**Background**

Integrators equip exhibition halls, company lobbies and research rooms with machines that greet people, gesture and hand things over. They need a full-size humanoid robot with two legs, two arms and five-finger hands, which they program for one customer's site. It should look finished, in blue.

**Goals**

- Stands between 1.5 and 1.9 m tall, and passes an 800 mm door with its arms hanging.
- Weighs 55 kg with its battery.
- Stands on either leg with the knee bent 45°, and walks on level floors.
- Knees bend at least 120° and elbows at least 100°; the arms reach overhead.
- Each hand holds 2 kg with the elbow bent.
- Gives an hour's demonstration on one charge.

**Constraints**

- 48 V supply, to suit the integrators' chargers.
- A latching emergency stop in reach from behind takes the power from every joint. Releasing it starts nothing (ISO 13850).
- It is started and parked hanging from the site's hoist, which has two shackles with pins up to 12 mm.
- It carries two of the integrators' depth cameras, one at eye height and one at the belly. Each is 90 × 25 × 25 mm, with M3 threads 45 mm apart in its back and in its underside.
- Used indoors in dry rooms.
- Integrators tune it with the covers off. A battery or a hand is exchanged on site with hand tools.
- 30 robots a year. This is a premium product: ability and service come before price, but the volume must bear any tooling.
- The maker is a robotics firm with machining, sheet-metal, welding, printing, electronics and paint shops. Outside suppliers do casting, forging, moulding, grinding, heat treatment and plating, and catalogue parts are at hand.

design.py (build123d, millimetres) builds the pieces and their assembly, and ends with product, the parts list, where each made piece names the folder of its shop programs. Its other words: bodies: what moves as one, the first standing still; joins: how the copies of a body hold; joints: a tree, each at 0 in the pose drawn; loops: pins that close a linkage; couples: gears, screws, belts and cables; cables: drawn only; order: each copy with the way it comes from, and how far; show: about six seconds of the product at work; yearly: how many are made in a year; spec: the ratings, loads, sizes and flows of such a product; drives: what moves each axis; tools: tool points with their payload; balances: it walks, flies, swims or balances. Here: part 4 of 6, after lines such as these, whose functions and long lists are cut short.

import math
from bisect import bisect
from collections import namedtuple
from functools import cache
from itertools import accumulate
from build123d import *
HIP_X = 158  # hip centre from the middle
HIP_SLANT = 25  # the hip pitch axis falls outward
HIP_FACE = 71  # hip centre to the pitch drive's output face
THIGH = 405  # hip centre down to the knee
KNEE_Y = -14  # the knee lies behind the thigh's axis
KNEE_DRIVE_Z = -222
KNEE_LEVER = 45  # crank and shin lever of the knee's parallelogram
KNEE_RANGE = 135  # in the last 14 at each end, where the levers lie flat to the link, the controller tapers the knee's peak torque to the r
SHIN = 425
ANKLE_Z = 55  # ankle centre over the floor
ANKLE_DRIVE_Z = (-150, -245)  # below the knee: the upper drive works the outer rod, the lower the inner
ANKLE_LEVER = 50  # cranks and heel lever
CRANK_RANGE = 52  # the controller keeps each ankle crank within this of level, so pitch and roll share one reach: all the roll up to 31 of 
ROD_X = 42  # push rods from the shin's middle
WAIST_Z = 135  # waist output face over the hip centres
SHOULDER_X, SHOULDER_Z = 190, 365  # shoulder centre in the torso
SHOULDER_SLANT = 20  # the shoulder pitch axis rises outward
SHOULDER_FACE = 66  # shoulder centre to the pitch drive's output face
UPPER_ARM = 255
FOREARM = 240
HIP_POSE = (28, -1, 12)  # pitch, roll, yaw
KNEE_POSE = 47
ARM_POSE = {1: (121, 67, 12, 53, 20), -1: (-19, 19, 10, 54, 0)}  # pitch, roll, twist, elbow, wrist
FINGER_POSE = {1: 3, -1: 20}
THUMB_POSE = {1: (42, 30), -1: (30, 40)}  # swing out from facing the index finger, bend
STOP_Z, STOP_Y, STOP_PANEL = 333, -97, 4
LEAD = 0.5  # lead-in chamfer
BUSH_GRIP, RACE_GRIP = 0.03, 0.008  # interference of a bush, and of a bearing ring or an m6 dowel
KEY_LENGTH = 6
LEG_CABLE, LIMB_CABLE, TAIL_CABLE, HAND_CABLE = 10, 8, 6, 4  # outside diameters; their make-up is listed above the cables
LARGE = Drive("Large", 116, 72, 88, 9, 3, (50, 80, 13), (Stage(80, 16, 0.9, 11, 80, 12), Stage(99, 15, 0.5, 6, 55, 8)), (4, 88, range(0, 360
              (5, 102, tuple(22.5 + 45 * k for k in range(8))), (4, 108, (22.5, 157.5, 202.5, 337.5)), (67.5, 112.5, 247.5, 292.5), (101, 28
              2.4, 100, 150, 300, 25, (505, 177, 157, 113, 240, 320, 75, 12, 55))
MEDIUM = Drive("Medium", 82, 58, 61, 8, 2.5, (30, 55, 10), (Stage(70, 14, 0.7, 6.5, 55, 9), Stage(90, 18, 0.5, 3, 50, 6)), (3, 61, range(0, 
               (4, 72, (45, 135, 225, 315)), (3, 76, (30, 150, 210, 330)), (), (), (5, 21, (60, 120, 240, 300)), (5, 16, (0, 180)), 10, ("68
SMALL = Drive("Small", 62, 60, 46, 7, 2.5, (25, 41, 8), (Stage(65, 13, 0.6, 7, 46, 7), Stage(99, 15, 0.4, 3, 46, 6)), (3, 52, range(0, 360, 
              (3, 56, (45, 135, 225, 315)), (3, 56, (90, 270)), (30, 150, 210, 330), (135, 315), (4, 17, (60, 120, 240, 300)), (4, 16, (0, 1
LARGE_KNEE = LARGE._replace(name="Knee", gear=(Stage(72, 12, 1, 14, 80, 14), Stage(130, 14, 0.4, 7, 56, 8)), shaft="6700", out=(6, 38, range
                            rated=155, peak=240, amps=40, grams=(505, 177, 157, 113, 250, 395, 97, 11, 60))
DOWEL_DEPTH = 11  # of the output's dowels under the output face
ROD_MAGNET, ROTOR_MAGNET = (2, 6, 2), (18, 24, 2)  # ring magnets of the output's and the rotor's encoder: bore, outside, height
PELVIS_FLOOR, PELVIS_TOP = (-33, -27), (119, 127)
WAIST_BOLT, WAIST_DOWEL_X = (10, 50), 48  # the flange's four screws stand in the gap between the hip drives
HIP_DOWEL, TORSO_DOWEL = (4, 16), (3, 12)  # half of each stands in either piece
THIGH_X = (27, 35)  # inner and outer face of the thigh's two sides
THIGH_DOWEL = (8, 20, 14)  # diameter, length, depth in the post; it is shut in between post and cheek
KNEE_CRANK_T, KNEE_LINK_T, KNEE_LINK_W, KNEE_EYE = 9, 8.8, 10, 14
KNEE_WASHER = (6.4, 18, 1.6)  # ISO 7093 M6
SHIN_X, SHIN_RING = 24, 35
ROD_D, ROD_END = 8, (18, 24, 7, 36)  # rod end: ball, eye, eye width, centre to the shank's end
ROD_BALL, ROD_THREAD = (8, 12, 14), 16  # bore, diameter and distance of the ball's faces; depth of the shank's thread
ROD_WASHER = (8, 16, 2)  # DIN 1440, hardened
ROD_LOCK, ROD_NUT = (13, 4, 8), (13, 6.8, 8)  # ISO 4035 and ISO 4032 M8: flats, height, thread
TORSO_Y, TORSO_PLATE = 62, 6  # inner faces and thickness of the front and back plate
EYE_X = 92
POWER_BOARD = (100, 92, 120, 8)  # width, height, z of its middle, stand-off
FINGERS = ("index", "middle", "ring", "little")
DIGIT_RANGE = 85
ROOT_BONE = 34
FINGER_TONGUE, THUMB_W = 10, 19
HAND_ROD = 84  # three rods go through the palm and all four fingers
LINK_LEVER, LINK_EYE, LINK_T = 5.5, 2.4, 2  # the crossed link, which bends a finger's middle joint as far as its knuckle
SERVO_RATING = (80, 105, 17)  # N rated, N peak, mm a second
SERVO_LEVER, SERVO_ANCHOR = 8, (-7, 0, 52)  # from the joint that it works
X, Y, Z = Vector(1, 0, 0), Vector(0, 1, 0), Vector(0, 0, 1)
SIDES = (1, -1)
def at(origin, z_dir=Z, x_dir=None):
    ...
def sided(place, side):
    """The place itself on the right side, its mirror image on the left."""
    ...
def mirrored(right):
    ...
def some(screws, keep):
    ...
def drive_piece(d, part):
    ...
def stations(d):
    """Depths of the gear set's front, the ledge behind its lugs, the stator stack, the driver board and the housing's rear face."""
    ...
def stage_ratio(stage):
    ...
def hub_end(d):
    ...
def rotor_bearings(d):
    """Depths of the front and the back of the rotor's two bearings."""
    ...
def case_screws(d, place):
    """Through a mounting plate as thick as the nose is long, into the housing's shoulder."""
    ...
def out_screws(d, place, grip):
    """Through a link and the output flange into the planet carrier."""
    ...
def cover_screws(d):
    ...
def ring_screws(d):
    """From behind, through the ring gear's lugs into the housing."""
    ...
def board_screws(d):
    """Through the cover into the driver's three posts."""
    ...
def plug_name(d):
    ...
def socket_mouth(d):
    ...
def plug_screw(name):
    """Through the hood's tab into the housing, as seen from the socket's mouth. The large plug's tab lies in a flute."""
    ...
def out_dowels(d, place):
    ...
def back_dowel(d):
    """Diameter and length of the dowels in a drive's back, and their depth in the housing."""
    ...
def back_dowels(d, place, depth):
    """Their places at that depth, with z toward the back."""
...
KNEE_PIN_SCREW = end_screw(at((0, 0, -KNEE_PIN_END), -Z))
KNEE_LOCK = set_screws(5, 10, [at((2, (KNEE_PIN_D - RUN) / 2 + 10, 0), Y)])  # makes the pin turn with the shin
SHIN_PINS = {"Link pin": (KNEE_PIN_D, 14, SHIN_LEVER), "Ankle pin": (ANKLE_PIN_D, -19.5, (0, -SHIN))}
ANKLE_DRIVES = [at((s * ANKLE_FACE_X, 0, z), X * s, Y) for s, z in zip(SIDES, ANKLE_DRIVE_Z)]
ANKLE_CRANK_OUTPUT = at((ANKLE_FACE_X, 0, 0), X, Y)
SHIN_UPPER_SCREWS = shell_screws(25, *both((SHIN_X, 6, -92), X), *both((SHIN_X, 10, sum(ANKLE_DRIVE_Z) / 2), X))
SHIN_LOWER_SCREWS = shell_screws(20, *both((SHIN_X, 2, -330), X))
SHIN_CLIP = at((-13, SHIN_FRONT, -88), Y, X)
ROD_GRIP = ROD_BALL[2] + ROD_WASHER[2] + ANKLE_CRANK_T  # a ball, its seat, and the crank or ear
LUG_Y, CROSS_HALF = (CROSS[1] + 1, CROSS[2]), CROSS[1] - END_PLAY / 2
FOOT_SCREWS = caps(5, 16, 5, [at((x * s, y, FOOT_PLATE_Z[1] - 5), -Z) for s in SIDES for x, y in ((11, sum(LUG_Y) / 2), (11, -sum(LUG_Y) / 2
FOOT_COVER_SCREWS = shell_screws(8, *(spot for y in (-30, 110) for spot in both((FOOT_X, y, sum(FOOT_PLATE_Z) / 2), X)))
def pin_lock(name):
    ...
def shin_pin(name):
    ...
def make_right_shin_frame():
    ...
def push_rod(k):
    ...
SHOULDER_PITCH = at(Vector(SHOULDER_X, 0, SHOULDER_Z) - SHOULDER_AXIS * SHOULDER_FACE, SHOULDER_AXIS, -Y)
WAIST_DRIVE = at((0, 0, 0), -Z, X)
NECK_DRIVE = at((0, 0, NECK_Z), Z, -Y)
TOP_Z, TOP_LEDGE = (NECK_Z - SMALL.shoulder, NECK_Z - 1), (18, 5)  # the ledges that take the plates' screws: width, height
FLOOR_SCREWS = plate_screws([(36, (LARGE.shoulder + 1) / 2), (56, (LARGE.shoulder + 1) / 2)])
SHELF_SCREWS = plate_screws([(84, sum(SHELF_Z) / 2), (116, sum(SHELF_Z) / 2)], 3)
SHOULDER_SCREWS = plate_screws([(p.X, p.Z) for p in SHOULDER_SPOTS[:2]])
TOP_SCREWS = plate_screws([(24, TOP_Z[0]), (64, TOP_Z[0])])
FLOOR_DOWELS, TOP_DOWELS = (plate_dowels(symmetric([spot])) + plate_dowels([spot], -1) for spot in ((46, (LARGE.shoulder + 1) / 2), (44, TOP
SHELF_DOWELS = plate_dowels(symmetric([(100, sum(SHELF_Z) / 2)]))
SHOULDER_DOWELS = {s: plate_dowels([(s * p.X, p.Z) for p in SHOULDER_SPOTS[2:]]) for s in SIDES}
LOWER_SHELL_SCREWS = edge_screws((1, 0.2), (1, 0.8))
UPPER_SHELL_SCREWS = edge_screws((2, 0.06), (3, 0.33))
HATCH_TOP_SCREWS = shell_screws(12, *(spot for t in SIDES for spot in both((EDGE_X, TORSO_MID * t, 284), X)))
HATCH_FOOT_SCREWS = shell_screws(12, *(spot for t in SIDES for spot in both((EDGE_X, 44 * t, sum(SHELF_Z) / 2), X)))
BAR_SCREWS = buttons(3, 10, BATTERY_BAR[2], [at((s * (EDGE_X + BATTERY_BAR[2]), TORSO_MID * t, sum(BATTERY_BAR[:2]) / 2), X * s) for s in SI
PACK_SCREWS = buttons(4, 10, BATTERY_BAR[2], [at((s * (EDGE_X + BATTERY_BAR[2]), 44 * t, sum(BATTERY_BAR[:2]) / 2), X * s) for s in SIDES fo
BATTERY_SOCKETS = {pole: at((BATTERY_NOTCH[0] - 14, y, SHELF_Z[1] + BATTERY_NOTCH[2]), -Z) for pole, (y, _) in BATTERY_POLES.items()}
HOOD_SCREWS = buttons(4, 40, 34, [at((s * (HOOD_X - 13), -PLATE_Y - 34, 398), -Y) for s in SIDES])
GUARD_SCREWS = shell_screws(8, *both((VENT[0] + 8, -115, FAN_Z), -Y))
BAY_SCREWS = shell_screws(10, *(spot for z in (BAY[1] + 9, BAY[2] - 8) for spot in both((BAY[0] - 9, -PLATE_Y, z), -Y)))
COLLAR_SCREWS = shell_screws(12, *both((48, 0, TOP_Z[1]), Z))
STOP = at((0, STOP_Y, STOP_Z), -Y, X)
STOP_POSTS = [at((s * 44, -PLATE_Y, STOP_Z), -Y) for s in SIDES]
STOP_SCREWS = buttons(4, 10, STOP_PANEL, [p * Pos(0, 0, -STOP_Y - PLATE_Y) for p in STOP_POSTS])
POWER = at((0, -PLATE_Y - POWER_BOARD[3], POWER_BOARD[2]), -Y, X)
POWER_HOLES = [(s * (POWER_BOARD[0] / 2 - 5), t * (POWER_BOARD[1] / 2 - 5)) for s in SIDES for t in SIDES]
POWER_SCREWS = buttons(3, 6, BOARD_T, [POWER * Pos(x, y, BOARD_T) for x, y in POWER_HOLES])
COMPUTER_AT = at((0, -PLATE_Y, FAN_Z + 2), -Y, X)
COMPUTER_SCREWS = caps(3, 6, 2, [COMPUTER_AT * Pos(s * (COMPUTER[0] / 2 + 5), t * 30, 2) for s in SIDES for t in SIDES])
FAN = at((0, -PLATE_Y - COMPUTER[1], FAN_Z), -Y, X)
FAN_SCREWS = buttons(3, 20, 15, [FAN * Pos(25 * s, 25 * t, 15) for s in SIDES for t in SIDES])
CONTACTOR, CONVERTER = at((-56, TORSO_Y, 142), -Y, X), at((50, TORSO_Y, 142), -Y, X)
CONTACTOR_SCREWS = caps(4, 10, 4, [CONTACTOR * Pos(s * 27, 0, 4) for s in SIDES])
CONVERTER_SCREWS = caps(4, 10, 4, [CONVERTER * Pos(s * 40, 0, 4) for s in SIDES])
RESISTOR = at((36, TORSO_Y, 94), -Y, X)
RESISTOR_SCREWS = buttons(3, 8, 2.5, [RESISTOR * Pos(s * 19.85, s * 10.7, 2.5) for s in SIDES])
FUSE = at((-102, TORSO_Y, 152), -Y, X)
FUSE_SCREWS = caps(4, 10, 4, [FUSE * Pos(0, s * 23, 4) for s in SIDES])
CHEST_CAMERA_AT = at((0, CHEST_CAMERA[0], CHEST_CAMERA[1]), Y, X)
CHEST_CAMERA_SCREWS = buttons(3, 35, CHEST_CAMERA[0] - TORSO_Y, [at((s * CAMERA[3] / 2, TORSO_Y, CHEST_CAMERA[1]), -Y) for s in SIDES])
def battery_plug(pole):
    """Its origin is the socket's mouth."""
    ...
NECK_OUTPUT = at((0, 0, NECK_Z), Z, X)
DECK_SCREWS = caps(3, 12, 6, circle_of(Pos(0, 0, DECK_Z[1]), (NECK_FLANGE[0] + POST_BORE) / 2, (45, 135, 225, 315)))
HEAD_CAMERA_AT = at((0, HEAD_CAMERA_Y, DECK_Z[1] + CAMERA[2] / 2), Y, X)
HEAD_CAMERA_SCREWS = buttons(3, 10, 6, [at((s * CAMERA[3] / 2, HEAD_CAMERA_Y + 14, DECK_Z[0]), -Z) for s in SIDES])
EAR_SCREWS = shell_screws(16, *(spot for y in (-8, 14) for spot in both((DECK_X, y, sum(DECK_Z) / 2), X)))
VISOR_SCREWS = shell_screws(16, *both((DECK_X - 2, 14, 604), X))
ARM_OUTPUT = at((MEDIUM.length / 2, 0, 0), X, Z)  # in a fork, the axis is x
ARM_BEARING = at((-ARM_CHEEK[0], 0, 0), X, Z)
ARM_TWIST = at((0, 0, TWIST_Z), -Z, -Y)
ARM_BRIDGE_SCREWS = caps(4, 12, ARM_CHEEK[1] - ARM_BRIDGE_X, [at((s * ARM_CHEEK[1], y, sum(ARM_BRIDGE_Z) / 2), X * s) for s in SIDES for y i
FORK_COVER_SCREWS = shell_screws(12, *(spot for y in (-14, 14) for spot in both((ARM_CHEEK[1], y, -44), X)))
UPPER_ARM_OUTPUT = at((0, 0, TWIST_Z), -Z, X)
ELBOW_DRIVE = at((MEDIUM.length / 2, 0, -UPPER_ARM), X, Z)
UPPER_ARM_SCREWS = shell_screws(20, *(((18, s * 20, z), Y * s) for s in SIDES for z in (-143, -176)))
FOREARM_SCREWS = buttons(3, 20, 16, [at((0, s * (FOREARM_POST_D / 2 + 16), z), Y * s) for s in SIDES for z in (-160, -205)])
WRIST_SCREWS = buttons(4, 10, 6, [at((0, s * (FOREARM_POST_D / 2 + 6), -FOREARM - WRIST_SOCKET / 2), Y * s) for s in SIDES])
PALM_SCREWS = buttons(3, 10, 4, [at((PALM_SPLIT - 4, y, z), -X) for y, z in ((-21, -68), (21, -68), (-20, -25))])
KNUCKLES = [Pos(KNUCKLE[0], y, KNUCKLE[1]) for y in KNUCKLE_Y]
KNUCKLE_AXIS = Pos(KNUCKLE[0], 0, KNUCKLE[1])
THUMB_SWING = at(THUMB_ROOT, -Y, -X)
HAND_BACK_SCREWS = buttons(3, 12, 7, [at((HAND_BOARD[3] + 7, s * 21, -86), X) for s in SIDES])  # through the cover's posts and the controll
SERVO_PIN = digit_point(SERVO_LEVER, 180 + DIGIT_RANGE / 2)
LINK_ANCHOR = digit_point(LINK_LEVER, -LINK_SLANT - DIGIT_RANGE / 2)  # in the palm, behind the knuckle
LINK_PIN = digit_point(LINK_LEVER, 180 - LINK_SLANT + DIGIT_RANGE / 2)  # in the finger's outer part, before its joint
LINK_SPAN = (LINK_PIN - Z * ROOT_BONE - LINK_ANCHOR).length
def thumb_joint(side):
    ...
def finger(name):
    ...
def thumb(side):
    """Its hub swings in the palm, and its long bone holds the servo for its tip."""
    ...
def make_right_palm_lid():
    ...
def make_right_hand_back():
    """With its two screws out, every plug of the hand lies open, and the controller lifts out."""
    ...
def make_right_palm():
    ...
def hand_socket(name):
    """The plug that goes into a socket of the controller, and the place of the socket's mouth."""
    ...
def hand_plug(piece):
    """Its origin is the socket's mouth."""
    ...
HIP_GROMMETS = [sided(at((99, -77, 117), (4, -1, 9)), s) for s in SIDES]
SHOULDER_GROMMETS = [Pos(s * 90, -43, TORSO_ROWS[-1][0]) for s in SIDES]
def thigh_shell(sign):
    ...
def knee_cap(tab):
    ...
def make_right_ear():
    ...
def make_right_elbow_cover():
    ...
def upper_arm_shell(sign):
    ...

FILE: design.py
def make_small_output_bearing_outer_ring():
    return roller_ring(SMALL, outer=True)


def make_small_output_bearing_inner_ring():
    return roller_ring(SMALL, outer=False)


def make_small_ring_gear():
    return gear_case(SMALL)


def make_small_planet_carrier():
    return gear_carrier(SMALL)


def make_small_first_carrier():
    return gear_first_carrier(SMALL)


def make_small_encoder_rod():
    return dowel(ROD_MAGNET[0], encoder_rod(SMALL)[1])


def make_small_sun_shaft():
    return gear_sun(SMALL)


def make_small_output_flange():
    return flange(SMALL)


def make_small_stator():
    return stator(SMALL)


def make_small_rotor_hub():
    return hub(SMALL)


def make_small_rotor():
    return rotor(SMALL)


def make_small_driver():
    return driver(SMALL)


def make_small_cover():
    return cover(SMALL)


def make_cap_screw_m3x8():
    return screw("Cap screw", 3, 8)


def make_nut_m6():
    return hexagon(10, 5, 6)


def make_stand_off_m3x8():
    return hexagon(5.5, POWER_BOARD[3], 3, stud=6)


def make_button_screw_m3x6():
    return screw("Button screw", 3, 6)


def make_button_screw_m3x20():
    return screw("Button screw", 3, 20)


def make_stand_off_m4x25():
    return hexagon(7, 25, 4, stud=6)


def make_button_screw_m4x10():
    return screw("Button screw", 4, 10)


def make_battery_plus_plug():
    return battery_plug("plus")


def make_battery_minus_plug():
    return battery_plug("minus")


def make_button_screw_m3x10():
    return screw("Button screw", 3, 10)


def make_cap_screw_m6x20():
    return screw("Cap screw", 6, 20)


def make_large_stub_cover():
    return cover(LARGE, stub=True)


def make_bearing_6804_outer_ring():
    return bearing_ring("6804", outer=True)


def make_bearing_6804_inner_ring():
    return bearing_ring("6804", outer=False)


def make_cap_screw_m5x16():
    return screw("Cap screw", 5, 16)


def make_cap_screw_m4x25():
    return screw("Cap screw", 4, 25)

def make_bush_15():
    return bush(15)


def make_bush_12():
    return bush(12)


def make_button_screw_m3x8():
    return screw("Button screw", 3, 8)


def make_ankle_pin():
    return shin_pin("Ankle pin")


def make_long_push_rod():
    return push_rod(0)


def make_thin_nut_m8():
    return hexagon(*ROD_LOCK)


def make_nut_m8():
    return hexagon(*ROD_NUT)


def make_rod_washer():
    return ring(ROD_WASHER[0] + 0.05, *ROD_WASHER[1:])


def make_short_push_rod():
    return push_rod(1)


def make_link_pin():
    return shin_pin("Link pin")


def make_knee_washer():
    return ring(*KNEE_WASHER)


def make_button_screw_m6x12():
    return screw("Button screw", 6, 12)


def make_set_screw_m5x10():
    return screw("Set screw", 5, 10)


def make_left_thigh_frame():
    return mirrored(make_right_thigh_frame())


def make_left_shin_frame():
    return mirrored(make_right_shin_frame())


def make_left_thigh_cheek():
    return mirrored(make_right_thigh_cheek())


def make_button_screw_m3x12():
    return screw("Button screw", 3, 12)


def make_button_screw_m4x40():
    return screw("Button screw", 4, 40)


def make_cap_screw_m4x20():
    return screw("Cap screw", 4, 20)


def make_medium_stub_cover():
    return cover(MEDIUM, stub=True)


def make_cap_screw_m3x20():
    return screw("Cap screw", 3, 20)


def make_bearing_6801_outer_ring():
    return bearing_ring("6801", outer=True)


def make_bearing_6801_inner_ring():
    return bearing_ring("6801", outer=False)


def make_right_biceps_shell():
    return upper_arm_shell(1)


def make_right_triceps_shell():
    return upper_arm_shell(-1)


def make_long_finger():
    return finger("Long finger")


def make_short_finger():
    return finger("Short finger")


def make_knuckle_rod():
    return dowel(3, HAND_ROD)


def make_link_rod():
    return dowel(2, HAND_ROD)


def make_right_thumb():
    return thumb(1)


def make_left_elbow_cover():
    return mirrored(make_right_elbow_cover())


def make_left_biceps_shell():
    return mirrored(upper_arm_shell(1))


def make_left_triceps_shell():
    return mirrored(upper_arm_shell(-1))


def make_left_palm():
    return mirrored(make_right_palm())


def make_left_thumb():
    return thumb(-1)


def make_left_palm_lid():
    return mirrored(make_right_palm_lid())


def make_left_hand_back():
    return mirrored(make_right_hand_back())


def make_hand_plug():
    return hand_plug("Hand plug")


def make_servo_plug():
    return hand_plug("Servo plug")


def make_left_ear():
    return mirrored(make_right_ear())


def make_button_screw_m3x16():
    return screw("Button screw", 3, 16)


def make_button_screw_m3x25():
    return screw("Button screw", 3, 25)


def make_right_outer_thigh_shell():
    return thigh_shell(1)


def make_right_outer_knee_cap():
    return knee_cap(tab=True)


def make_right_inner_thigh_shell():
    return thigh_shell(-1)


def make_right_inner_knee_cap():
    return mirrored(knee_cap(tab=False))


def make_left_outer_thigh_shell():
    return mirrored(thigh_shell(1))


def make_left_outer_knee_cap():
    return mirrored(knee_cap(tab=True))


def make_left_inner_thigh_shell():
    return mirrored(thigh_shell(-1))


def make_left_inner_knee_cap():
    return knee_cap(tab=False)


def make_countersunk_screw_m2x6():
    return screw("Countersunk screw", 2, 6)


def make_dowel_4x16():
    return dowel(4 + RACE_GRIP, 16)


def make_dowel_4x20():
    return dowel(4 + RACE_GRIP, 20)


def make_set_screw_m4x8():
    return screw("Set screw", 4, 8)


def make_cap_screw_m5x20():
    return screw("Cap screw", 5, 20)


def make_dowel_3x16():
    return dowel(3 + RACE_GRIP, 16)


def make_dowel_8x20():
    return dowel(8 + RACE_GRIP, 20)


def make_button_screw_m4x8():
    return screw("Button screw", 4, 8)


def make_dowel_2x12():
    return dowel(2 + RACE_GRIP, 12)


def make_dowel_2x10():
    return dowel(2 + RACE_GRIP, 10)


def make_dowel_3x18():
    return dowel(3 + RACE_GRIP, 18)


def make_dowel_2x18():
    return dowel(2 + RACE_GRIP, 18)


def make_dowel_3x28():
    return dowel(3 + RACE_GRIP, 28)


def make_dowel_2x20():
    return dowel(2 + RACE_GRIP, 20)


def slanted(slant, angle):
    """A turn about an axis that lies along x, tipped about y."""
    return Rot(0, slant, 0) * Rot(angle, 0, 0) * Rot(0, -slant, 0)


def way(place, direction):
    return (place * Pos(direction)).position - place.position


def leg_frames(pelvis, side):
    pitch, roll, yaw = HIP_POSE
    hip = pelvis * Pos(side * HIP_X, 0, 0) * slanted(side * HIP_SLANT, pitch)
    fork = hip * Rot(0, -side * roll, 0)
    thigh = fork * Rot(0, 0, side * yaw)
    shin = thigh * Pos(0, KNEE_Y, -THIGH) * Rot(-KNEE_POSE, 0, 0)
    up = way(shin.inverse(), Z)  # the ankle's two angles lay the sole flat
    cross = shin * Pos(0, 0, -SHIN) * Rot(math.degrees(math.atan2(-up.Y, up.Z)), 0, 0)
    return {"hip": hip, "hip fork": fork, "thigh": thigh, "shin": shin, "ankle cross": cross, "foot": cross * Rot(0, math.degrees(math.asin(up.X)), 0)}


def arm_frames(torso, side):
    pitch, roll, twist, elbow, wrist = ARM_POSE[side]
    shoulder = torso * Pos(side * SHOULDER_X, 0, SHOULDER_Z) * slanted(-side * SHOULDER_SLANT, pitch)
    fork = shoulder * Rot(0, -side * roll, 0)
    upper = fork * Rot(0, 0, side * twist)
    fore = upper * Pos(0, 0, -UPPER_ARM) * Rot(elbow, 0, 0)
    return {"shoulder": shoulder, "shoulder fork": fork, "upper arm": upper, "elbow fork": fore, "forearm": fore * Rot(0, 0, side * wrist)}


NAME = {1: "right", -1: "left"}
FRAME = {"pelvis": Pos(0, 0, ANKLE_Z - leg_frames(Pos(), 1)["foot"].position.Z)}
FRAME["torso"] = FRAME["head"] = FRAME["pelvis"] * Pos(0, 0, WAIST_Z)
for side in SIDES:
    FRAME |= {f"{NAME[side]} {link}": place for link, place in (leg_frames(FRAME["pelvis"], side) | arm_frames(FRAME["torso"], side)).items()}


# ================================================================ assembly: every copy with its link, its joins and its step
PLACES, BODIES, PLUGS = {}, {"pelvis": []}, {}
JOINS, JOINTS, LOOPS, COUPLES, MOTORS, GROUPS, ORDER, TOOLS = [], [], [], [], [], [], [], []
TURN, FLIP = Rot(0, 0, 180), Rot(180, 0, 0)


def xyz(v):
    return [round(c, 9) for c in v]


def put(piece, link, place=Pos()):
    PLACES.setdefault(piece, []).append(FRAME[link] * place)
    BODIES.setdefault(link, []).append(name := f"{piece}-{len(PLACES[piece])}")
    return name


def come(steps, copies, link, direction, travel):
    """One step of the order: the copies come from a direction of that link."""
    steps.append({"put": copies, "from": xyz(way(FRAME[link], direction)), "travel": travel})


def fit(steps, piece, link, direction, travel, place=Pos(), joined=None, by="press"):
    name = put(piece, link, place)
    come(steps, [name], link, direction, travel)
    if joined:
        JOINS.append([name, joined, by])
    return name


def fit_along(steps, piece, link, moves, place):
    """Its way in is several straight moves, given from its place outward."""
    steps.append({"put": [name := put(piece, link, place)], "path": [xyz(way(FRAME[link], move.normalized()) * move.length) for move in moves]})
    return name


def screw_in(steps, link, screws, side=1, place=Pos()):
    lots = {}
    for spot in (sided(place * p, side) for p in screws.places):
        lots.setdefault(tuple(xyz(way(spot, Z))), []).append(put(f"{screws.kind} M{screws.size}x{screws.length}", link, spot))
    for direction, copies in lots.items():
        come(steps, copies, link, Vector(direction), screws.length + 18)


def press_dowels(steps, link, size, places, depth, holder):
    """Each place is the mouth of a hole, with z outward; the dowels go in so deep. They are m6 in H7 and are set with retaining compound, which holds the looser ones."""
    lots = {}
    for spot in places:
        lots.setdefault(tuple(xyz(way(spot, Z))), []).append(pin := put("Dowel {}x{}".format(*size), link, spot * Pos(0, 0, -depth)))
        JOINS.append([pin, holder, "press"])
    for direction, pins in lots.items():
        come(steps, pins, link, Vector(direction), depth + 4)


def group(name):
    """The steps of something that is built aside."""
    return {"group": name, "steps": []}


def bring(steps, aside, link, direction, travel):
    GROUPS.append(aside)
    come(steps, ["@" + aside["group"]], link, direction, travel)


def hinge(name, on, moves, point, axis, limits=None, posed=0, frame=None, kind="hinge"):
    place = FRAME[frame or moves]
    JOINTS.append({"name": name, "type": kind, "on": on, "moves": moves, "at": xyz((place * Pos(point)).position), "axis": xyz(way(place, axis))} | ({"range": [round(v - posed, 1) for v in limits]} if limits else {}))


def press_bearing(steps, number, outer_link, inner_link, place, direction, holder, frame=None):
    frame = frame or outer_link
    rings = [put(f"Bearing {number} {part}", link, FRAME[link].inverse() * FRAME[frame] * place) for part, link in (("outer ring", outer_link), ("inner ring", inner_link))]
    come(steps, rings, frame, direction, 50)
    JOINS.append([rings[0], holder, "press"])
    return rings[1]


def build_drive(joint, d, case_link, place, out_link, out_place, stub=False, follows=None, pair=None, lever=1, hung=False):
    """One drive, built aside, all from the rear; the flange gets its dowels and its bearing first, on the press's table. Gives its group and its cover.

    A pair of drives works a joint together, through rods on a lever that is this many times as long as their cranks. One that is hung by its back gets two dowels there.
    """
    aside, spin, between = group(joint + " drive"), joint + " rotor", joint + " first carrier"
    steps, rear, front = aside["steps"], way(place, -Z), way(place, Z)
    FRAME[spin] = FRAME[between] = FRAME[case_link]
    out = lambda piece, shift=Pos(): put(piece, out_link, out_place * shift)
    steps.append({"put": [shell := put(drive_piece(d, "housing"), case_link, place)]})
    output = group(joint + " output")
    output["steps"].append({"put": [face := out(drive_piece(d, "output flange"))]})
    press_dowels(output["steps"], out_link, d.dowel[:2], out_dowels(d, out_place), DOWEL_DEPTH, face)
    come(output["steps"], races := [put(drive_piece(d, "output bearing outer ring"), case_link, place), out(drive_piece(d, "output bearing inner ring"))], case_link, rear, 20)
    bring(steps, output, case_link, rear, d.length)
    gears = [put(drive_piece(d, "ring gear"), case_link, place), out(drive_piece(d, "planet carrier")), put(drive_piece(d, "first carrier"), between, place), put(drive_piece(d, "sun shaft"), spin, place)]
    come(steps, gears, case_link, rear, d.length)
    screw_in(steps, case_link, ring_screws(d), place=place)
    JOINS.extend([[races[0], shell, "press"], [gears[1], races[1], "press"], [face, races[1], "press"]])
    for z in (sum(rotor_bearings(d)) / 2, rotor_bearings(d)[1]):
        JOINS.append([press_bearing(steps, d.shaft, case_link, spin, place * Pos(0, 0, -z), rear, gears[0]), gears[3], "glue"])
    coils = fit(steps, drive_piece(d, "stator"), case_link, rear, 40, place, shell, "glue")
    width, floor, _ = keyway(d)
    fit(steps, f"Key {width}x{width}x{KEY_LENGTH}", spin, rear, 10, place * Pos(floor, 0, LEAD - hub_end(d)), gears[3], "glue")
    carrier = fit(steps, drive_piece(d, "rotor hub"), spin, rear, 40, place, gears[3], "glue")
    magnets = fit(steps, drive_piece(d, "rotor"), spin, rear, 40, place, carrier, "glue")
    fit(steps, "Rotor encoder ring", spin, rear, 12, place * Pos(0, 0, 1 - ROTOR_MAGNET[2] - hub_end(d)), carrier, "glue")
    end, length = encoder_rod(d)
    rod = fit(steps, drive_piece(d, "encoder rod"), out_link, way(out_place, -Z), length + 5, out_place * Pos(0, 0, -end), gears[1], "glue")
    fit(steps, "Encoder magnet", out_link, way(out_place, -Z), 12, out_place * Pos(0, 0, -end), rod, "glue")
    back = group(joint + " cover")
    back["steps"].append({"put": [lid := put(drive_piece(d, "stub cover" if stub else "cover"), case_link, place)]})
    fit(back["steps"], drive_piece(d, "driver"), case_link, front, 12, place)
    screw_in(back["steps"], case_link, board_screws(d), place=place)
    if hung:
        press_dowels(steps, case_link, back_dowel(d)[:2], back_dowels(d, place, stations(d)[4]), back_dowel(d)[2], shell)
    bring(steps, back, case_link, rear, 18)
    screw_in(steps, case_link, cover_screws(d), place=place)
    PLUGS[joint] = (case_link, place * socket_mouth(d), plug_name(d))
    worked = next(j for j in JOINTS if j["name"] == (follows or joint))
    axis = [v * (1 if worked["on"] == case_link else -1) for v in worked["axis"]]
    for k, (shaft, led) in enumerate(((between, worked["name"]), (spin, between))):
        JOINTS.append({"name": shaft, "type": "hinge", "on": case_link, "moves": shaft, "at": xyz((FRAME[case_link] * place).position), "axis": axis})
        COUPLES.append({"follows": shaft, "drive": led, "ratio": stage_ratio(d.gear[k]), "between": [gears[k + 2], gears[k + 1]], "unit": True})
    gain = 2 * lever if pair else 1
    MOTORS.append({"joint": joint, "by": [coils, magnets], "rated": round(d.rated * gain, 1), "peak": round(d.peak * gain, 1), "speed": round(d.speed / lever)} | ({"with": pair} if pair else {}))
    return aside, lid


def plug_in(steps, joint):
    link, place, piece = PLUGS[joint]
    fit(steps, piece, link, way(place, X), 6, place)
    screw_in(steps, link, plug_screw(piece), place=place)


def clip_on(steps, link, d, place, side=1):
    """A P-clip is sprung over its cable and screwed down."""
    fit(steps, f"Cable clip {d}", link, way(sided(place, side), Z), 12, sided(place, side))
    screw_in(steps, link, clip_screw(d, place), side)


def mount_drive(steps, aside, d, link, place, travel):
    """A drive goes nose first into its plate and is screwed from the front."""
    bring(steps, aside, link, way(place, -Z), travel)
    screw_in(steps, link, case_screws(d, place))


# ---------------------------------------------------------------- legs
def crank_angle(n, side, k):
    """The angle of ankle crank k at which its rod reaches the heel."""
    x = side * SIDES[k] * ROD_X
    heel = (FRAME[n + "shin"].inverse() * FRAME[n + "foot"] * Pos(x, -ANKLE_LEVER, 0)).position - Vector(x, 0, ANKLE_DRIVE_Z[k])
    reach, rod = math.hypot(heel.Y, heel.Z), SHIN + ANKLE_DRIVE_Z[k]
    return math.degrees(math.atan2(-heel.Z, -heel.Y) - math.acos((heel.length**2 + ANKLE_LEVER**2 - rod**2) / (2 * ANKLE_LEVER * reach)))


def build_hip(side, n):
    hip, fork = n + "hip", n + "hip fork"
    seat_ = Rot(0, HIP_SLANT if side > 0 else 180 - HIP_SLANT, 0)
    fit(ORDER, "Hip bracket", hip, way(seat_, X), 20, seat_)
    screw_in(ORDER, hip, out_screws(LARGE, seat_ * bracket_output(HIP_FACE), 6))
    place = sided(Rot(0, HIP_SLANT, 0) * at((0, LARGE.length / 2, 0), Y, Z), side)
    aside, lid = build_drive(n + "hip roll", LARGE, hip, place, fork, HIP_ROLL_OUTPUT, stub=True)
    mount_drive(ORDER, aside, LARGE, hip, place, 110)
    driven = fit(ORDER, "Hip drive cheek", fork, Y, 20)
    screw_in(ORDER, fork, out_screws(LARGE, HIP_ROLL_OUTPUT, 4))
    press_dowels(ORDER, fork, HIP_DOWEL, HIP_DOWELS[1], HIP_DOWEL[1] / 2, driven)
    cheek = group(n + "hip bearing cheek")
    cheek["steps"].append({"put": [plate := put("Hip bearing cheek", fork)]})
    press_dowels(cheek["steps"], fork, HIP_DOWEL, HIP_DOWELS[-1], HIP_DOWEL[1] / 2, plate)
    JOINS.append([press_bearing(cheek["steps"], LARGE.stub[0], fork, hip, HIP_BEARING * FLIP, Y, plate), lid, "glue"])
    bring(ORDER, cheek, fork, -Y, 20)  # it slides on by hand, and the fork is screwed up before the retaining compound sets
    fit(ORDER, "Yaw mount", fork, -Z, 20)
    screw_in(ORDER, fork, HIP_CHEEK_SCREWS)
    aside, _ = build_drive(n + "hip yaw", LARGE, fork, sided(HIP_YAW, side), n + "thigh", THIGH_OUTPUT, hung=True)
    bring(ORDER, aside, fork, -Z, 20)
    screw_in(ORDER, fork, back_screws(LARGE, HIP_YAW), side)


def pin_through(steps, name, shin, side):
    fit(steps, name, shin, -X * side, 2 * SHIN_X + 5, at((0, *SHIN_PINS[name][2]), -X * side))
    screw_in(steps, shin, pin_lock(name), side)


def build_shin(side, n):
    """The shin with its two drives and cranks, and the foot on its cross."""
    shin, cross, foot = n + "shin", n + "ankle cross", n + "foot"
    aside = group(shin)
    steps, arms = aside["steps"], []
    steps.append({"put": [put(f"{n.capitalize()}shin frame", shin)]})
    for k, (level, joint, other) in enumerate((("upper", "ankle pitch", "ankle roll"), ("lower", "ankle roll", "ankle pitch"))):
        crank, out, place = f"{n}{level} ankle crank", side * SIDES[k], sided(ANKLE_DRIVES[k], side)
        FRAME[crank] = FRAME[shin] * Pos(0, 0, ANKLE_DRIVE_Z[k]) * Rot(crank_angle(n, side, k), 0, 0)
        assert abs(crank_angle(n, side, k)) <= CRANK_RANGE
        hinge(crank, shin, crank, (0, 0, 0), X)
        flip = Pos() if out > 0 else Rot(0, 180, 0)
        drive, _ = build_drive(n + joint, SMALL, shin, place, crank, flip * ANKLE_CRANK_OUTPUT, follows=crank, pair=n + other, lever=(ANKLE_LEVER, ROD_X)[k] / ANKLE_LEVER)
        mount_drive(steps, drive, SMALL, shin, place, 70)
        arms.append(fit(steps, "Ankle crank", crank, X * out, 10, flip))
        screw_in(steps, crank, out_screws(SMALL, flip * ANKLE_CRANK_OUTPUT, 4))
    shoe = group(foot)
    shoe["steps"].append({"put": [plate := put("Foot plate", foot)]})
    fit(shoe["steps"], "Foot cover", foot, Z, 20)
    screw_in(shoe["steps"], foot, FOOT_COVER_SCREWS)
    yoke = group(n + "ankle yoke")
    yoke["steps"].append({"put": [spider := put("Ankle cross", cross, Rot(90, 0, 0))]})
    for s in SIDES:
        fit(yoke["steps"], "Bush 12", cross, X * s, 12, at((s * CROSS_HALF, 0, 0), X * s), spider)
    for piece, s in (("Ankle lug", 1), ("Heel block", -1)):
        lug = group(n + piece.lower())
        lug["steps"].append({"put": [block := put(piece, foot)]})
        fit(lug["steps"], "Bush 12", foot, -Y * s, 12, at((0, s * LUG_Y[0], 0), -Y * s), block)
        bring(yoke["steps"], lug, foot, Y * s, 20)
    bring(shoe["steps"], yoke, foot, Z, 40)
    screw_in(shoe["steps"], foot, FOOT_SCREWS)
    fit(shoe["steps"], "Sole", foot, -Z, 10, joined=plate, by="glue")
    bring(steps, shoe, cross, -Z, 60)
    pin_through(steps, "Ankle pin", shin, side)
    for k, (level, length) in enumerate((("upper", "Long"), ("lower", "Short"))):
        crank, rod, out = f"{n}{level} ankle crank", f"{n}{length.lower()} rod", side * SIDES[k]
        top = heel = at((out * ROD_X, -ANKLE_LEVER, 0), Z, X * out)
        a, b = (FRAME[crank] * top).position, (FRAME[foot] * heel).position
        along = (a - b).normalized()
        across = way(FRAME[crank], X)
        FRAME[rod] = at(a, along, across - along * across.dot(along))
        ends, link = (Pos(), Pos(0, 0, -SHIN - ANKLE_DRIVE_Z[k]) * FLIP), group(rod)
        link["steps"].append({"put": [put(f"{length} push rod", rod)]})
        for end, (carrier, ball) in zip(ends, ((crank, top), (foot, heel))):
            fit(link["steps"], "Thin nut M8", rod, way(end, Z), 20, end * Pos(0, 0, -ROD_END[3] - ROD_LOCK[1]))
            come(link["steps"], [put("Rod end eye", rod, end), put("Rod end ball", carrier, ball)], rod, way(end, Z), 15)
        bolt, thick = top * at(X * ROD_BALL[2] / 2, X), ROD_WASHER[2]
        for carrier, holder in ((crank, arms[k]), (foot, block)):
            fit(steps, "Rod washer", carrier, X * out, 8, bolt * Pos(0, 0, -ROD_BALL[2] - thick), holder, "glue")
        bring(steps, link, shin, X * out, 30)
        for carrier in (crank, foot):
            fit(steps, "Rod bolt", carrier, X * out, 40, bolt)
            for piece, depth in (("Rod washer", ROD_GRIP), ("Nut M8", ROD_GRIP + thick)):
                fit(steps, piece, carrier, -X * out, 12, bolt * Pos(0, 0, -depth) * FLIP)
        hinge(rod, crank, rod, (0, 0, 0), X, kind="ball")
        JOINTS[-1]["range"] = {"tilt": [-24, 24], "lean": [-24, 24], "turn": [-100, 100]}
        LOOPS.append({"type": "ball", "between": [rod, foot], "at": xyz(b)})
    return aside

def build_leg(side):
    n = NAME[side] + " "
    thigh, shin, crank, link = n + "thigh", n + "shin", n + "knee crank", n + "knee link"
    build_hip(side, n)
    fit(ORDER, "Thigh top", thigh, -Z, 20)
    screw_in(ORDER, thigh, out_screws(LARGE, THIGH_OUTPUT, 6))
    FRAME[crank] = FRAME[thigh] * Pos(0, 0, KNEE_DRIVE_Z) * Rot(-KNEE_LEVER_ANGLE - KNEE_POSE, 0, 0)
    FRAME[link] = FRAME[thigh] * Pos((FRAME[thigh].inverse() * FRAME[crank] * Pos(0, 0, -KNEE_LEVER)).position) * Rot(90 - KNEE_RANGE / 2 - KNEE_LEVER_ANGLE, 0, 0)
    hinge(crank, thigh, crank, (0, 0, 0), -X)
    hinge(link, crank, link, (0, 0, 0), X)
    LOOPS.append({"between": [link, shin], "at": xyz((FRAME[link] * Pos(0, 0, -KNEE_SPAN)).position), "axis": xyz(way(FRAME[thigh], X))})
    flip, place = Pos() if side > 0 else TURN, sided(KNEE_DRIVE, side)
    outer = group(n + "thigh frame")
    outer["steps"].append({"put": [frame := put(f"{n.capitalize()}thigh frame", thigh)]})
    fit(outer["steps"], "Bush 15", thigh, -X * side, 12, at((side * THIGH_X[0], *KNEE), -X * side), frame)
    press_dowels(outer["steps"], thigh, THIGH_DOWEL[:2], [sided(THIGH_POST_AT, side)], THIGH_DOWEL[2], frame)
    drive, _ = build_drive(n + "knee", LARGE_KNEE, thigh, place, crank, flip * KNEE_CRANK_OUTPUT, follows=crank)
    mount_drive(outer["steps"], drive, LARGE_KNEE, thigh, place, 50)
    fit(outer["steps"], "Knee crank", crank, -X * side, 10, flip)
    screw_in(outer["steps"], crank, out_screws(LARGE_KNEE, flip * KNEE_CRANK_OUTPUT, KNEE_CRANK_T - 6))
    plug_in(outer["steps"], n + "knee")
    bring(ORDER, outer, thigh, X * side, 70)
    screw_in(ORDER, thigh, some(THIGH_TOP_SCREWS, lambda p: p.X > 0), side)
    lower = build_shin(side, n)
    rod = group(link)
    rod["steps"].append({"put": [bar := put("Knee link", link, flip)]})
    for z in (0, -KNEE_SPAN):
        fit(rod["steps"], "Bush 15", link, X * side, 12, at((side * KNEE_LINK_X, 0, z), X * side), bar)
    bring(lower["steps"], rod, link, Z, 80)
    pin_through(lower["steps"], "Link pin", shin, side)
    bring(ORDER, lower, thigh, -X * side, 90)
    fit(ORDER, "Knee washer", crank, -X * side, 10, sided(CRANK_PIN_END, side))
    screw_in(ORDER, crank, end_screw(CRANK_PIN_END), side)
    inner = group(n + "thigh cheek")
    inner["steps"].append({"put": [cheek := put(f"{n.capitalize()}thigh cheek", thigh)]})
    fit(inner["steps"], "Bush 15", thigh, X * side, 12, at((-side * THIGH_X[0], *KNEE), X * side), cheek)
    bring(ORDER, inner, thigh, -X * side, 30)
    for screws in (THIGH_TOP_SCREWS, THIGH_POST_SCREWS):
        screw_in(ORDER, thigh, some(screws, lambda p: p.X < 0), side)
    axle = at((0, 0, 0), X * side, Z)
    fit(ORDER, "Knee pin", shin, X * side, 75, axle)
    fit(ORDER, "Knee washer", shin, -X * side, 10, axle * Pos(0, 0, -KNEE_PIN_END) * FLIP)
    screw_in(ORDER, shin, KNEE_PIN_SCREW, place=axle)
    screw_in(ORDER, shin, KNEE_LOCK, side)
    for joint in ("hip roll", "hip yaw", "ankle pitch", "ankle roll"):
        plug_in(ORDER, n + joint)
    clip_on(ORDER, thigh, LIMB_CABLE, THIGH_CLIP, side)
    clip_on(ORDER, shin, LIMB_CABLE, SHIN_CLIP, side)


def dress_leg(side):
    n = NAME[side] + " "
    fork, thigh, shin = n + "hip fork", n + "thigh", n + "shin"
    for s, turn in zip(SIDES, (Pos(), TURN)):
        fit(ORDER, "Hip cover", fork, Y * s, 70, turn)
    for screws in (HIP_COLLAR_SCREWS, HIP_CROWN_SCREWS):
        screw_in(ORDER, fork, screws)
    for s, half in zip(SIDES, ("outer", "inner")):
        fit(ORDER, f"{n.capitalize()}{half} thigh shell", thigh, X * side * s, 120)
        fit(ORDER, f"{n.capitalize()}{half} knee cap", thigh, X * side * s, 20, Pos(0, *KNEE))
    for screws in (THIGH_SHELL_SCREWS, KNEE_CAP_SCREWS):
        screw_in(ORDER, thigh, screws)
    shell = fit(ORDER, "Shin shell", shin, Y, 90)
    fit(ORDER, "Shin inset", shin, Y, 10, joined=shell, by="glue")
    for screws in (SHIN_UPPER_SCREWS, SHIN_LOWER_SCREWS):
        screw_in(ORDER, shin, screws)


# ---------------------------------------------------------------- arms
def build_fork(link, parent, turn, lid, joint, out_link, twist):
    """Two cheeks on a medium drive, and between them the bridge with the next twist drive."""
    fit(ORDER, "Arm drive cheek", link, way(turn, X), 15, turn)
    screw_in(ORDER, link, out_screws(MEDIUM, turn * ARM_OUTPUT, 6))
    aside, _ = build_drive(joint, SMALL, link, twist, out_link, UPPER_ARM_OUTPUT if "wrist" in joint else SIDE_TURN[joint.split()[0]] * UPPER_ARM_OUTPUT, hung=True)
    fit(aside["steps"], "Arm bridge", link, Z, 10, turn)
    screw_in(aside["steps"], link, back_screws(SMALL, twist))
    bring(ORDER, aside, link, way(turn, -X), 80)
    cheek = group(link + " bearing cheek")
    cheek["steps"].append({"put": [plate := put("Arm bearing cheek", link, turn)]})
    JOINS.append([press_bearing(cheek["steps"], MEDIUM.stub[0], link, parent, turn * ARM_BEARING * FLIP, way(turn, X), plate), lid, "glue"])
    bring(ORDER, cheek, link, way(turn, -X), 15)  # it slides on by hand, and the fork is screwed up before the retaining compound sets
    screw_in(ORDER, link, ARM_BRIDGE_SCREWS, place=turn)
    plug_in(ORDER, joint)


SIDE_TURN = {"right": Pos(), "left": TURN}


def pin_in(steps, link, size, place, holder, sign=1, travel=0, piece=None):
    """A pin is pushed in along y of its place, until its middle lies there, and bonded at one end."""
    fit(steps, piece or "Dowel {}x{}".format(*size), link, way(place, Y * sign), travel or size[1] + 6, place * at(-Y * size[1] / 2, Y), holder, "glue")


def aimed(start, end):
    """In a digit's plane: what hangs from start and points to end."""
    return at(start, start - end, Y.cross(start - end))


def swung(point, degrees):
    return (Rot(0, degrees, 0) * Pos(point)).position


def middle_joint(knuckle):
    """The angle that the link gives a finger's middle joint."""
    anchor = swung(LINK_ANCHOR, -knuckle) + Z * ROOT_BONE
    opening = math.acos((LINK_LEVER**2 + anchor.length**2 - LINK_SPAN**2) / (2 * LINK_LEVER * anchor.length))
    return math.degrees(math.atan2(LINK_PIN.Z, LINK_PIN.X) % math.tau - math.atan2(anchor.Z, anchor.X) - opening)


def servo_joint(name, on, place, posed, piece):
    """A joint of the hand, with the piece that it moves and its servo, pinned together aside. Gives the group and that piece."""
    aside, case, rod, anchor = group(name), name + " servo", name + " rod", Vector(SERVO_ANCHOR)
    eye, base = swung(SERVO_PIN, posed), FRAME[on] * place
    out = [(swung(SERVO_PIN, angle) - anchor).length for angle in (DIGIT_RANGE, 0, posed)]
    FRAME[name], FRAME[case] = base * Rot(0, posed, 0), base * aimed(anchor, eye)
    FRAME[rod] = FRAME[case] * Pos(0, 0, -out[2])
    hinge(name, on, name, (0, 0, 0), Y, (0, DIGIT_RANGE), posed)
    hinge(case, on, case, (0, 0, 0), Y)
    hinge(rod, case, rod, (0, 0, 0), -Z, out[:2], out[2], kind="slide")
    LOOPS.append({"between": [rod, name], "at": xyz(FRAME[rod].position), "axis": xyz(way(base, Y))})
    aside["steps"].append({"put": [moved := put(piece, name)]})
    come(aside["steps"], servo := [put("Finger servo case", case), put("Finger servo shaft", rod)], case, Z, 25)
    pin_in(aside["steps"], name, (2, 12), Pos(SERVO_PIN), moved)
    rated, peak, speed = SERVO_RATING
    arm = SERVO_LEVER * math.cos(math.radians(DIGIT_RANGE / 2)) / 1000  # at its shortest
    MOTORS.append({"joint": name, "by": servo, "rated": round(rated * arm, 2), "peak": round(peak * arm, 2), "speed": round(math.degrees(speed / SERVO_LEVER))})
    return aside, moved


def build_finger(name, hand, place, posed, piece):
    aside, root = servo_joint(name, hand, place, posed, "Finger root")
    tip, link, end = name + " tip", name + " link", group(name + " tip")
    FRAME[tip] = FRAME[name] * Pos(0, 0, -ROOT_BONE) * Rot(0, middle_joint(posed), 0)
    base = FRAME[hand] * place
    FRAME[link] = base * aimed(LINK_ANCHOR, (base.inverse() * FRAME[tip] * Pos(LINK_PIN)).position)
    hinge(tip, name, tip, (0, 0, 0), Y)
    hinge(link, hand, link, (0, 0, 0), Y)
    LOOPS.append({"between": [link, tip], "at": xyz((FRAME[tip] * Pos(LINK_PIN)).position), "axis": xyz(way(base, Y))})
    end["steps"].append({"put": [outer := put(piece, tip)]})
    fit(end["steps"], "Finger link", link, -X, 15)
    pin_in(end["steps"], tip, (2, FINGER_TONGUE), Pos(LINK_PIN), outer)
    bring(aside["steps"], end, name, -Z, 45)
    pin_in(aside["steps"], name, (3, 16), Pos(0, 0, -ROOT_BONE), root)
    return aside


def build_hand(side, n):
    link, wrist = n + "forearm", Pos(0, 0, -FOREARM)
    aside, here = group(n + "hand"), lambda place: sided(wrist * place, side)
    steps, (swing, bend) = aside["steps"], THUMB_POSE[side]
    steps.append({"put": [palm := put(f"{n.capitalize()}palm", link, wrist)]})
    for spot in (here(p * Pos(0, 0, -screws.grip)) for screws in (PALM_SCREWS, HAND_BACK_SCREWS) for p in screws.places):
        fit(steps, "Insert M3", link, way(spot, Z), 15, spot, palm)  # pressed in hot, so that the nylon flows into its knurl
    for title, place, piece in zip(FINGERS, KNUCKLES, ("Long finger",) * 3 + ("Short finger",)):
        bring(steps, build_finger(n + title, link, here(place), FINGER_POSE[side], piece), link, -X * side, 30)
    for point, pin, piece in (((0, 0, 0), 3, "Knuckle rod"), (LINK_ANCHOR, 2, "Link rod"), (SERVO_ANCHOR, 2, "Link rod")):
        pin_in(steps, link, (pin, HAND_ROD), here(KNUCKLE_AXIS * Pos(point)), palm, piece=piece)
    thumb_, joint = n + "thumb swing", thumb_joint(side)
    base, long_bone = servo_joint(thumb_, link, here(THUMB_SWING), swing, f"{n.capitalize()}thumb")
    bring(base["steps"], servo_joint(n + "thumb", thumb_, joint, bend, "Thumb tip")[0], n + "thumb servo", -Z, 70)
    for point, pin in (((0, 0, 0), 3), (SERVO_ANCHOR, 2)):
        pin_in(base["steps"], thumb_, (pin, 18), joint * Pos(point), long_bone)
    bring(steps, base, link, Y, 75)
    for point, size in (((0, 0, 0), (3, 28)), (SERVO_ANCHOR, (2, 20))):
        pin_in(steps, link, size, here(THUMB_SWING * Pos(point)), palm, -side, 55)
    fit_along(steps, f"{n.capitalize()}palm lid", link, [-X * side * 2.3, Vector(-20 * side, -60, 0)], wrist)  # it slides in under the thumb, and drops over the servos
    screw_in(steps, link, PALM_SCREWS, side, wrist)
    board = fit(steps, "Hand controller", link, X * side, 15, here(Pos()))

    def connect(steps, name):
        piece, place = hand_socket(name)
        JOINS.append([fit_along(steps, piece, link, [Z * 5, X * side * 20], here(place)), board, "press"])

    for name in (*FINGERS, "thumb", "thumb swing"):
        connect(steps, name)
    bring(ORDER, aside, link, -Z, 25)  # the arm's cable goes into the hand controller afterwards
    screw_in(ORDER, link, WRIST_SCREWS)
    connect(ORDER, "arm")
    fit(ORDER, f"{n.capitalize()}hand back", link, X * side, 15, wrist)
    screw_in(ORDER, link, HAND_BACK_SCREWS, side, wrist)
    TOOLS.append({"on": palm, "at": xyz((FRAME[link] * here(Pos(-30, 0, -95))).position), "payload_kg": 2})


def build_arm(side):
    n = NAME[side] + " "
    shoulder, fork, upper, elbow, fore = (n + link for link in ("shoulder", "shoulder fork", "upper arm", "elbow fork", "forearm"))
    seat_, quarter, flip = shoulder_seat(side), Rot(0, 0, 90), SIDE_TURN[NAME[side]]
    fit(ORDER, "Shoulder bracket", shoulder, way(seat_, X), 20, seat_)
    screw_in(ORDER, shoulder, out_screws(MEDIUM, seat_ * bracket_output(SHOULDER_FACE), 6))
    place = sided(Rot(0, -SHOULDER_SLANT, 0) * at((0, MEDIUM.length / 2, 0), Y, Z), side)
    aside, lid = build_drive(n + "shoulder roll", MEDIUM, shoulder, place, fork, quarter * ARM_OUTPUT, stub=True)
    mount_drive(ORDER, aside, MEDIUM, shoulder, place, 90)
    plug_in(ORDER, n + "shoulder roll")
    build_fork(fork, shoulder, quarter, lid, n + "arm twist", upper, sided(quarter * ARM_TWIST, side))
    fit(ORDER, "Upper arm link", upper, -Z, 20, flip)
    screw_in(ORDER, upper, out_screws(SMALL, flip * UPPER_ARM_OUTPUT, 8))
    aside, lid = build_drive(n + "elbow", MEDIUM, upper, flip * ELBOW_DRIVE, elbow, flip * ARM_OUTPUT, stub=True)
    mount_drive(ORDER, aside, MEDIUM, upper, flip * ELBOW_DRIVE, 60)
    plug_in(ORDER, n + "elbow")
    for s, half in zip(SIDES, ("biceps", "triceps")):
        fit(ORDER, f"{n.capitalize()}{half} shell", upper, Y * s, 60)
    screw_in(ORDER, upper, UPPER_ARM_SCREWS, side)
    build_fork(elbow, upper, flip, lid, n + "wrist", fore, ARM_TWIST)
    fit(ORDER, "Forearm tube", fore, -Z, 20, UPPER_ARM_OUTPUT)
    screw_in(ORDER, fore, out_screws(SMALL, UPPER_ARM_OUTPUT, 4))
    fit(ORDER, "Forearm shell", fore, -Z, 140, flip)
    screw_in(ORDER, fore, FOREARM_SCREWS)
    build_hand(side, n)
    for s, hand in zip(SIDES, ("Right", "Left")):
        fit(ORDER, "Shoulder cover", fork, Y * s, 60, Rot(0, 0, 90 * s))
        fit(ORDER, f"{hand} elbow cover", elbow, X * s, 60)
    screw_in(ORDER, fork, FORK_COVER_SCREWS, place=quarter)
    screw_in(ORDER, elbow, FORK_COVER_SCREWS)


def shoulder_seat(side):
    return Rot(0, -SHOULDER_SLANT if side > 0 else SHOULDER_SLANT - 180, 0)


# ---------------------------------------------------------------- pelvis, torso and head
def dowel_edges(steps, places, holder):
    press_dowels(steps, "torso", TORSO_DOWEL, places, TORSO_DOWEL[1] / 2, holder)


def build_pelvis():
    ORDER.append({"put": [frame := put("Pelvis frame", "pelvis")]})
    press_dowels(ORDER, "pelvis", LARGE.dowel[:2], [Pos(WAIST_DOWEL_X, 0, PELVIS_TOP[1])], 9, frame)
    aside, _ = build_drive("waist", LARGE, "torso", WAIST_DRIVE, "pelvis", WAIST_OUTPUT)
    dowel_edges(aside["steps"], FLOOR_DOWELS, fit(aside["steps"], "Torso floor", "torso", -Z, 30))
    screw_in(aside["steps"], "torso", case_screws(LARGE, WAIST_DRIVE))
    fit(aside["steps"], "Waist flange", "pelvis", -Z, 10, Pos(0, 0, WAIST_Z))
    screw_in(aside["steps"], "pelvis", out_screws(LARGE, WAIST_OUTPUT, WAIST_FLANGE_T))
    bring(ORDER, aside, "pelvis", Z, 30)
    screw_in(ORDER, "pelvis", WAIST_SCREWS)
    for side in SIDES:
        n, place = NAME[side] + " ", sided(HIP_PITCH, side)
        aside, _ = build_drive(n + "hip pitch", LARGE, "pelvis", place, n + "hip", Rot(0, HIP_SLANT if side > 0 else 180 - HIP_SLANT, 0) * bracket_output(HIP_FACE))
        GROUPS.append(aside)
        ORDER.append({"put": ["@" + aside["group"]], "path": [xyz(way(place, -Z) * 14.1), [0, 130, 0]]})
        screw_in(ORDER, "pelvis", case_screws(LARGE, place))
    for s, turn in zip(SIDES, (Pos(), TURN)):
        fit(ORDER, "Pelvis plate", "pelvis", Y * s, 10, turn)
    screw_in(ORDER, "pelvis", PELVIS_PLATE_SCREWS)
    fit(ORDER, "Inertial unit", "pelvis", Y, 10, INERTIAL)
    screw_in(ORDER, "pelvis", INERTIAL_SCREWS)
    for side in SIDES:
        plug_in(ORDER, NAME[side] + " hip pitch")
        place = LEG_SOCKET if side > 0 else at(sided(LEG_SOCKET, side).position, -Y, (HIP_AXIS.X, 0, -HIP_AXIS.Z))
        coupling = fit(ORDER, "Leg socket", "pelvis", -Y, 12, place)
        screw_in(ORDER, "pelvis", LEG_SOCKET_SCREWS, side)
        fit(ORDER, "Leg plug", "pelvis", way(place, Y), 10, place, coupling)
        clip_on(ORDER, "pelvis", LEG_CABLE, LEG_CLIP, side)

def build_torso():
    t, fore, aft = "torso", lambda p: p.Y > 0, lambda p: p.Y < 0
    front = group("torso front")
    front["steps"].append({"put": [put("Torso front", t)]})
    for piece, place, screws in (("Contactor", CONTACTOR, CONTACTOR_SCREWS), ("Converter", CONVERTER, CONVERTER_SCREWS), ("Main fuse", FUSE, FUSE_SCREWS), ("Brake resistor", RESISTOR, RESISTOR_SCREWS)):
        fit(front["steps"], piece, t, -Y, 10, place)
        screw_in(front["steps"], t, screws)
    for spot in CHEST_CAMERA_SCREWS.places:
        fit(front["steps"], "Camera spacer", t, Y, 10, spot * FLIP * Pos(0, 0, TORSO_PLATE))
    come(front["steps"], [put(piece, t, CHEST_CAMERA_AT) for piece in ("Depth camera", "Camera window")], t, Y, 10)
    screw_in(front["steps"], t, CHEST_CAMERA_SCREWS)
    bring(ORDER, front, t, Y, 70)
    screw_in(ORDER, t, some(FLOOR_SCREWS, fore))
    shelf = group("battery shelf")
    shelf["steps"].append({"put": [plate := put("Battery shelf", t)]})
    dowel_edges(shelf["steps"], SHELF_DOWELS, plate)
    bring(ORDER, shelf, t, -Y, 20)
    screw_in(ORDER, t, some(SHELF_SCREWS, fore))
    for side in SIDES:
        n, place = NAME[side] + " ", sided(SHOULDER_PITCH, side)
        aside, _ = build_drive(n + "shoulder pitch", MEDIUM, t, place, n + "shoulder", shoulder_seat(side) * bracket_output(SHOULDER_FACE))
        plate = fit(aside["steps"], "Shoulder plate", t, way(place, Z), 20, place if side > 0 else place * TURN)
        dowel_edges(aside["steps"], SHOULDER_DOWELS[side], plate)
        screw_in(aside["steps"], t, case_screws(MEDIUM, place))
        bring(ORDER, aside, t, -Y, 30)
    screw_in(ORDER, t, some(SHOULDER_SCREWS, fore))
    aside, _ = build_drive("neck", SMALL, t, NECK_DRIVE, "head", NECK_OUTPUT)
    dowel_edges(aside["steps"], TOP_DOWELS, fit(aside["steps"], "Torso top", t, Z, 20))
    screw_in(aside["steps"], t, case_screws(SMALL, NECK_DRIVE))
    for s in SIDES:
        fit(aside["steps"], "Lifting eye", t, Z, 15, Pos(s * EYE_X, 0, TOP_Z[1]))
        fit(aside["steps"], "Nut M6", t, -Z, 10, Pos(s * EYE_X, 0, TOP_Z[0]) * FLIP)
    bring(ORDER, aside, t, -Y, 30)
    screw_in(ORDER, t, some(TOP_SCREWS, fore))
    for joint in ("neck", "right shoulder pitch", "left shoulder pitch", "waist"):
        plug_in(ORDER, joint)
    fit(ORDER, "Torso back", t, -Y, 20)
    for screws in (FLOOR_SCREWS, SHELF_SCREWS, SHOULDER_SCREWS, TOP_SCREWS):
        screw_in(ORDER, t, some(screws, aft))
    come(ORDER, [put("Stand-off M3x8", t, POWER * Pos(x, y, -POWER_BOARD[3])) for x, y in POWER_HOLES], t, -Y, 10)
    for piece, place, screws in (("Power board", POWER, POWER_SCREWS), ("Computer", COMPUTER_AT, COMPUTER_SCREWS)):
        fit(ORDER, piece, t, -Y, 10, place)
        screw_in(ORDER, t, screws)
    FRAME["fan rotor"] = FRAME["stop button"] = FRAME[t]
    come(ORDER, fan := [put("Fan frame", t, FAN), put("Fan rotor", "fan rotor", FAN)], t, -Y, 10)
    screw_in(ORDER, t, FAN_SCREWS)
    hinge("fan", t, "fan rotor", FAN.position, -Y)
    MOTORS.append({"joint": "fan", "by": fan, "rated": 0.002, "peak": 0.004, "speed": 25200})
    come(ORDER, [put("Stand-off M4x25", t, p) for p in STOP_POSTS], t, -Y, 10)
    stop = group("stop button")
    stop["steps"].append({"put": [put("Stop panel", t, STOP)]})
    come(stop["steps"], button := [put("Stop button body", t, STOP), put("Stop button head", "stop button", STOP)], t, -Y, 20)
    fit(stop["steps"], "Stop button nut", t, Y, 15, STOP * Pos(0, 0, 2 - STOP_PANEL))
    fit(stop["steps"], "Stop button contacts", t, Y, 10, STOP)
    bring(ORDER, stop, t, -Y, 60)
    screw_in(ORDER, t, STOP_SCREWS)
    hinge("stop button", t, "stop button", STOP.position, Y, (0, 5), kind="slide")
    JOINTS[-1]["holds_by"] = button
    pack = fit(ORDER, "Battery", t, X, 280)
    for pole, place in BATTERY_SOCKETS.items():
        fit(ORDER, f"Battery {pole} plug", t, -Z, 10, place, pack)
    for s, turn in zip(SIDES, (Pos(), TURN)):
        fit(ORDER, "Battery bar", t, X * s, 10, turn)
    for screws in (BAR_SCREWS, PACK_SCREWS):
        screw_in(ORDER, t, screws)


def dress_trunk():
    t = "torso"
    for s, half in zip(SIDES, ("front", "rear")):
        rear = fit(ORDER, f"Pelvis {half} shell", "pelvis", Y * s, 140)
    for place in HIP_GROMMETS:
        fit(ORDER, "Grommet", "pelvis", way(place, Z), 8, place, rear, "snap")
    for screws in (PELVIS_FLOOR_SCREWS, PELVIS_ROOF_SCREWS):
        screw_in(ORDER, "pelvis", screws)
    bay = fit(ORDER, "Bay frame", t, -Y, 30)
    screw_in(ORDER, t, BAY_SCREWS)
    ORDER.append({"put": [tie := put("Cable tie", t)], "in_place": "tied"})
    JOINS.append([tie, bay, "tie"])
    fit(ORDER, "Bay bar", t, -Y, 20, joined=bay, by="glue")
    for piece, s in (("Belly shell", 1), ("Lower back shell", -1), ("Chest shell", 1)):
        fit(ORDER, piece, t, Y * s, 130)
    back = fit(ORDER, "Back shell", t, -Y, 150)
    for spot in GUARD_SCREWS.places:
        fit(ORDER, "Insert M3", t, -Y, 10, spot * Pos(0, 0, -GUARD_SCREWS.grip), back)
    fit(ORDER, "Fan guard", t, -Y, 10)
    for place in SHOULDER_GROMMETS:
        fit(ORDER, "Grommet", t, Z, 8, place, back, "snap")
    for s, turn in zip(SIDES, (Pos(), TURN)):
        fit(ORDER, "Battery hatch", t, X * s, 15, turn)
    fit(ORDER, "Neck collar", t, Z, 40)
    for screws in (LOWER_SHELL_SCREWS, UPPER_SHELL_SCREWS, HOOD_SCREWS, HATCH_TOP_SCREWS, HATCH_FOOT_SCREWS, COLLAR_SCREWS, GUARD_SCREWS):
        screw_in(ORDER, t, screws)


def build_head():
    h = "head"
    fit(ORDER, "Neck post", h, Z, 70, NECK_OUTPUT)
    screw_in(ORDER, h, out_screws(SMALL, NECK_OUTPUT, 4))
    deck = group("head deck")
    deck["steps"].append({"put": [put("Head deck", h)]})
    come(deck["steps"], [put(piece, h, HEAD_CAMERA_AT) for piece in ("Depth camera", "Camera window")], h, Z, 10)
    screw_in(deck["steps"], h, HEAD_CAMERA_SCREWS)
    bring(ORDER, deck, h, Z, 10)
    screw_in(ORDER, h, DECK_SCREWS)
    fit(ORDER, "Head shell", h, -Y, 180)
    for s, hand in zip(SIDES, ("Right", "Left")):
        fit(ORDER, f"{hand} ear", h, X * s, 15)
    screw_in(ORDER, h, EAR_SCREWS)
    visor = group("visor")
    visor["steps"].append({"put": [face := put("Visor", h)]})
    for spot in VISOR_SCREWS.places:
        fit(visor["steps"], "Insert M3", h, way(spot, Z), 10, spot * Pos(0, 0, -VISOR_SCREWS.grip), face)
    bring(ORDER, visor, h, Y, 120)
    screw_in(ORDER, h, VISOR_SCREWS)
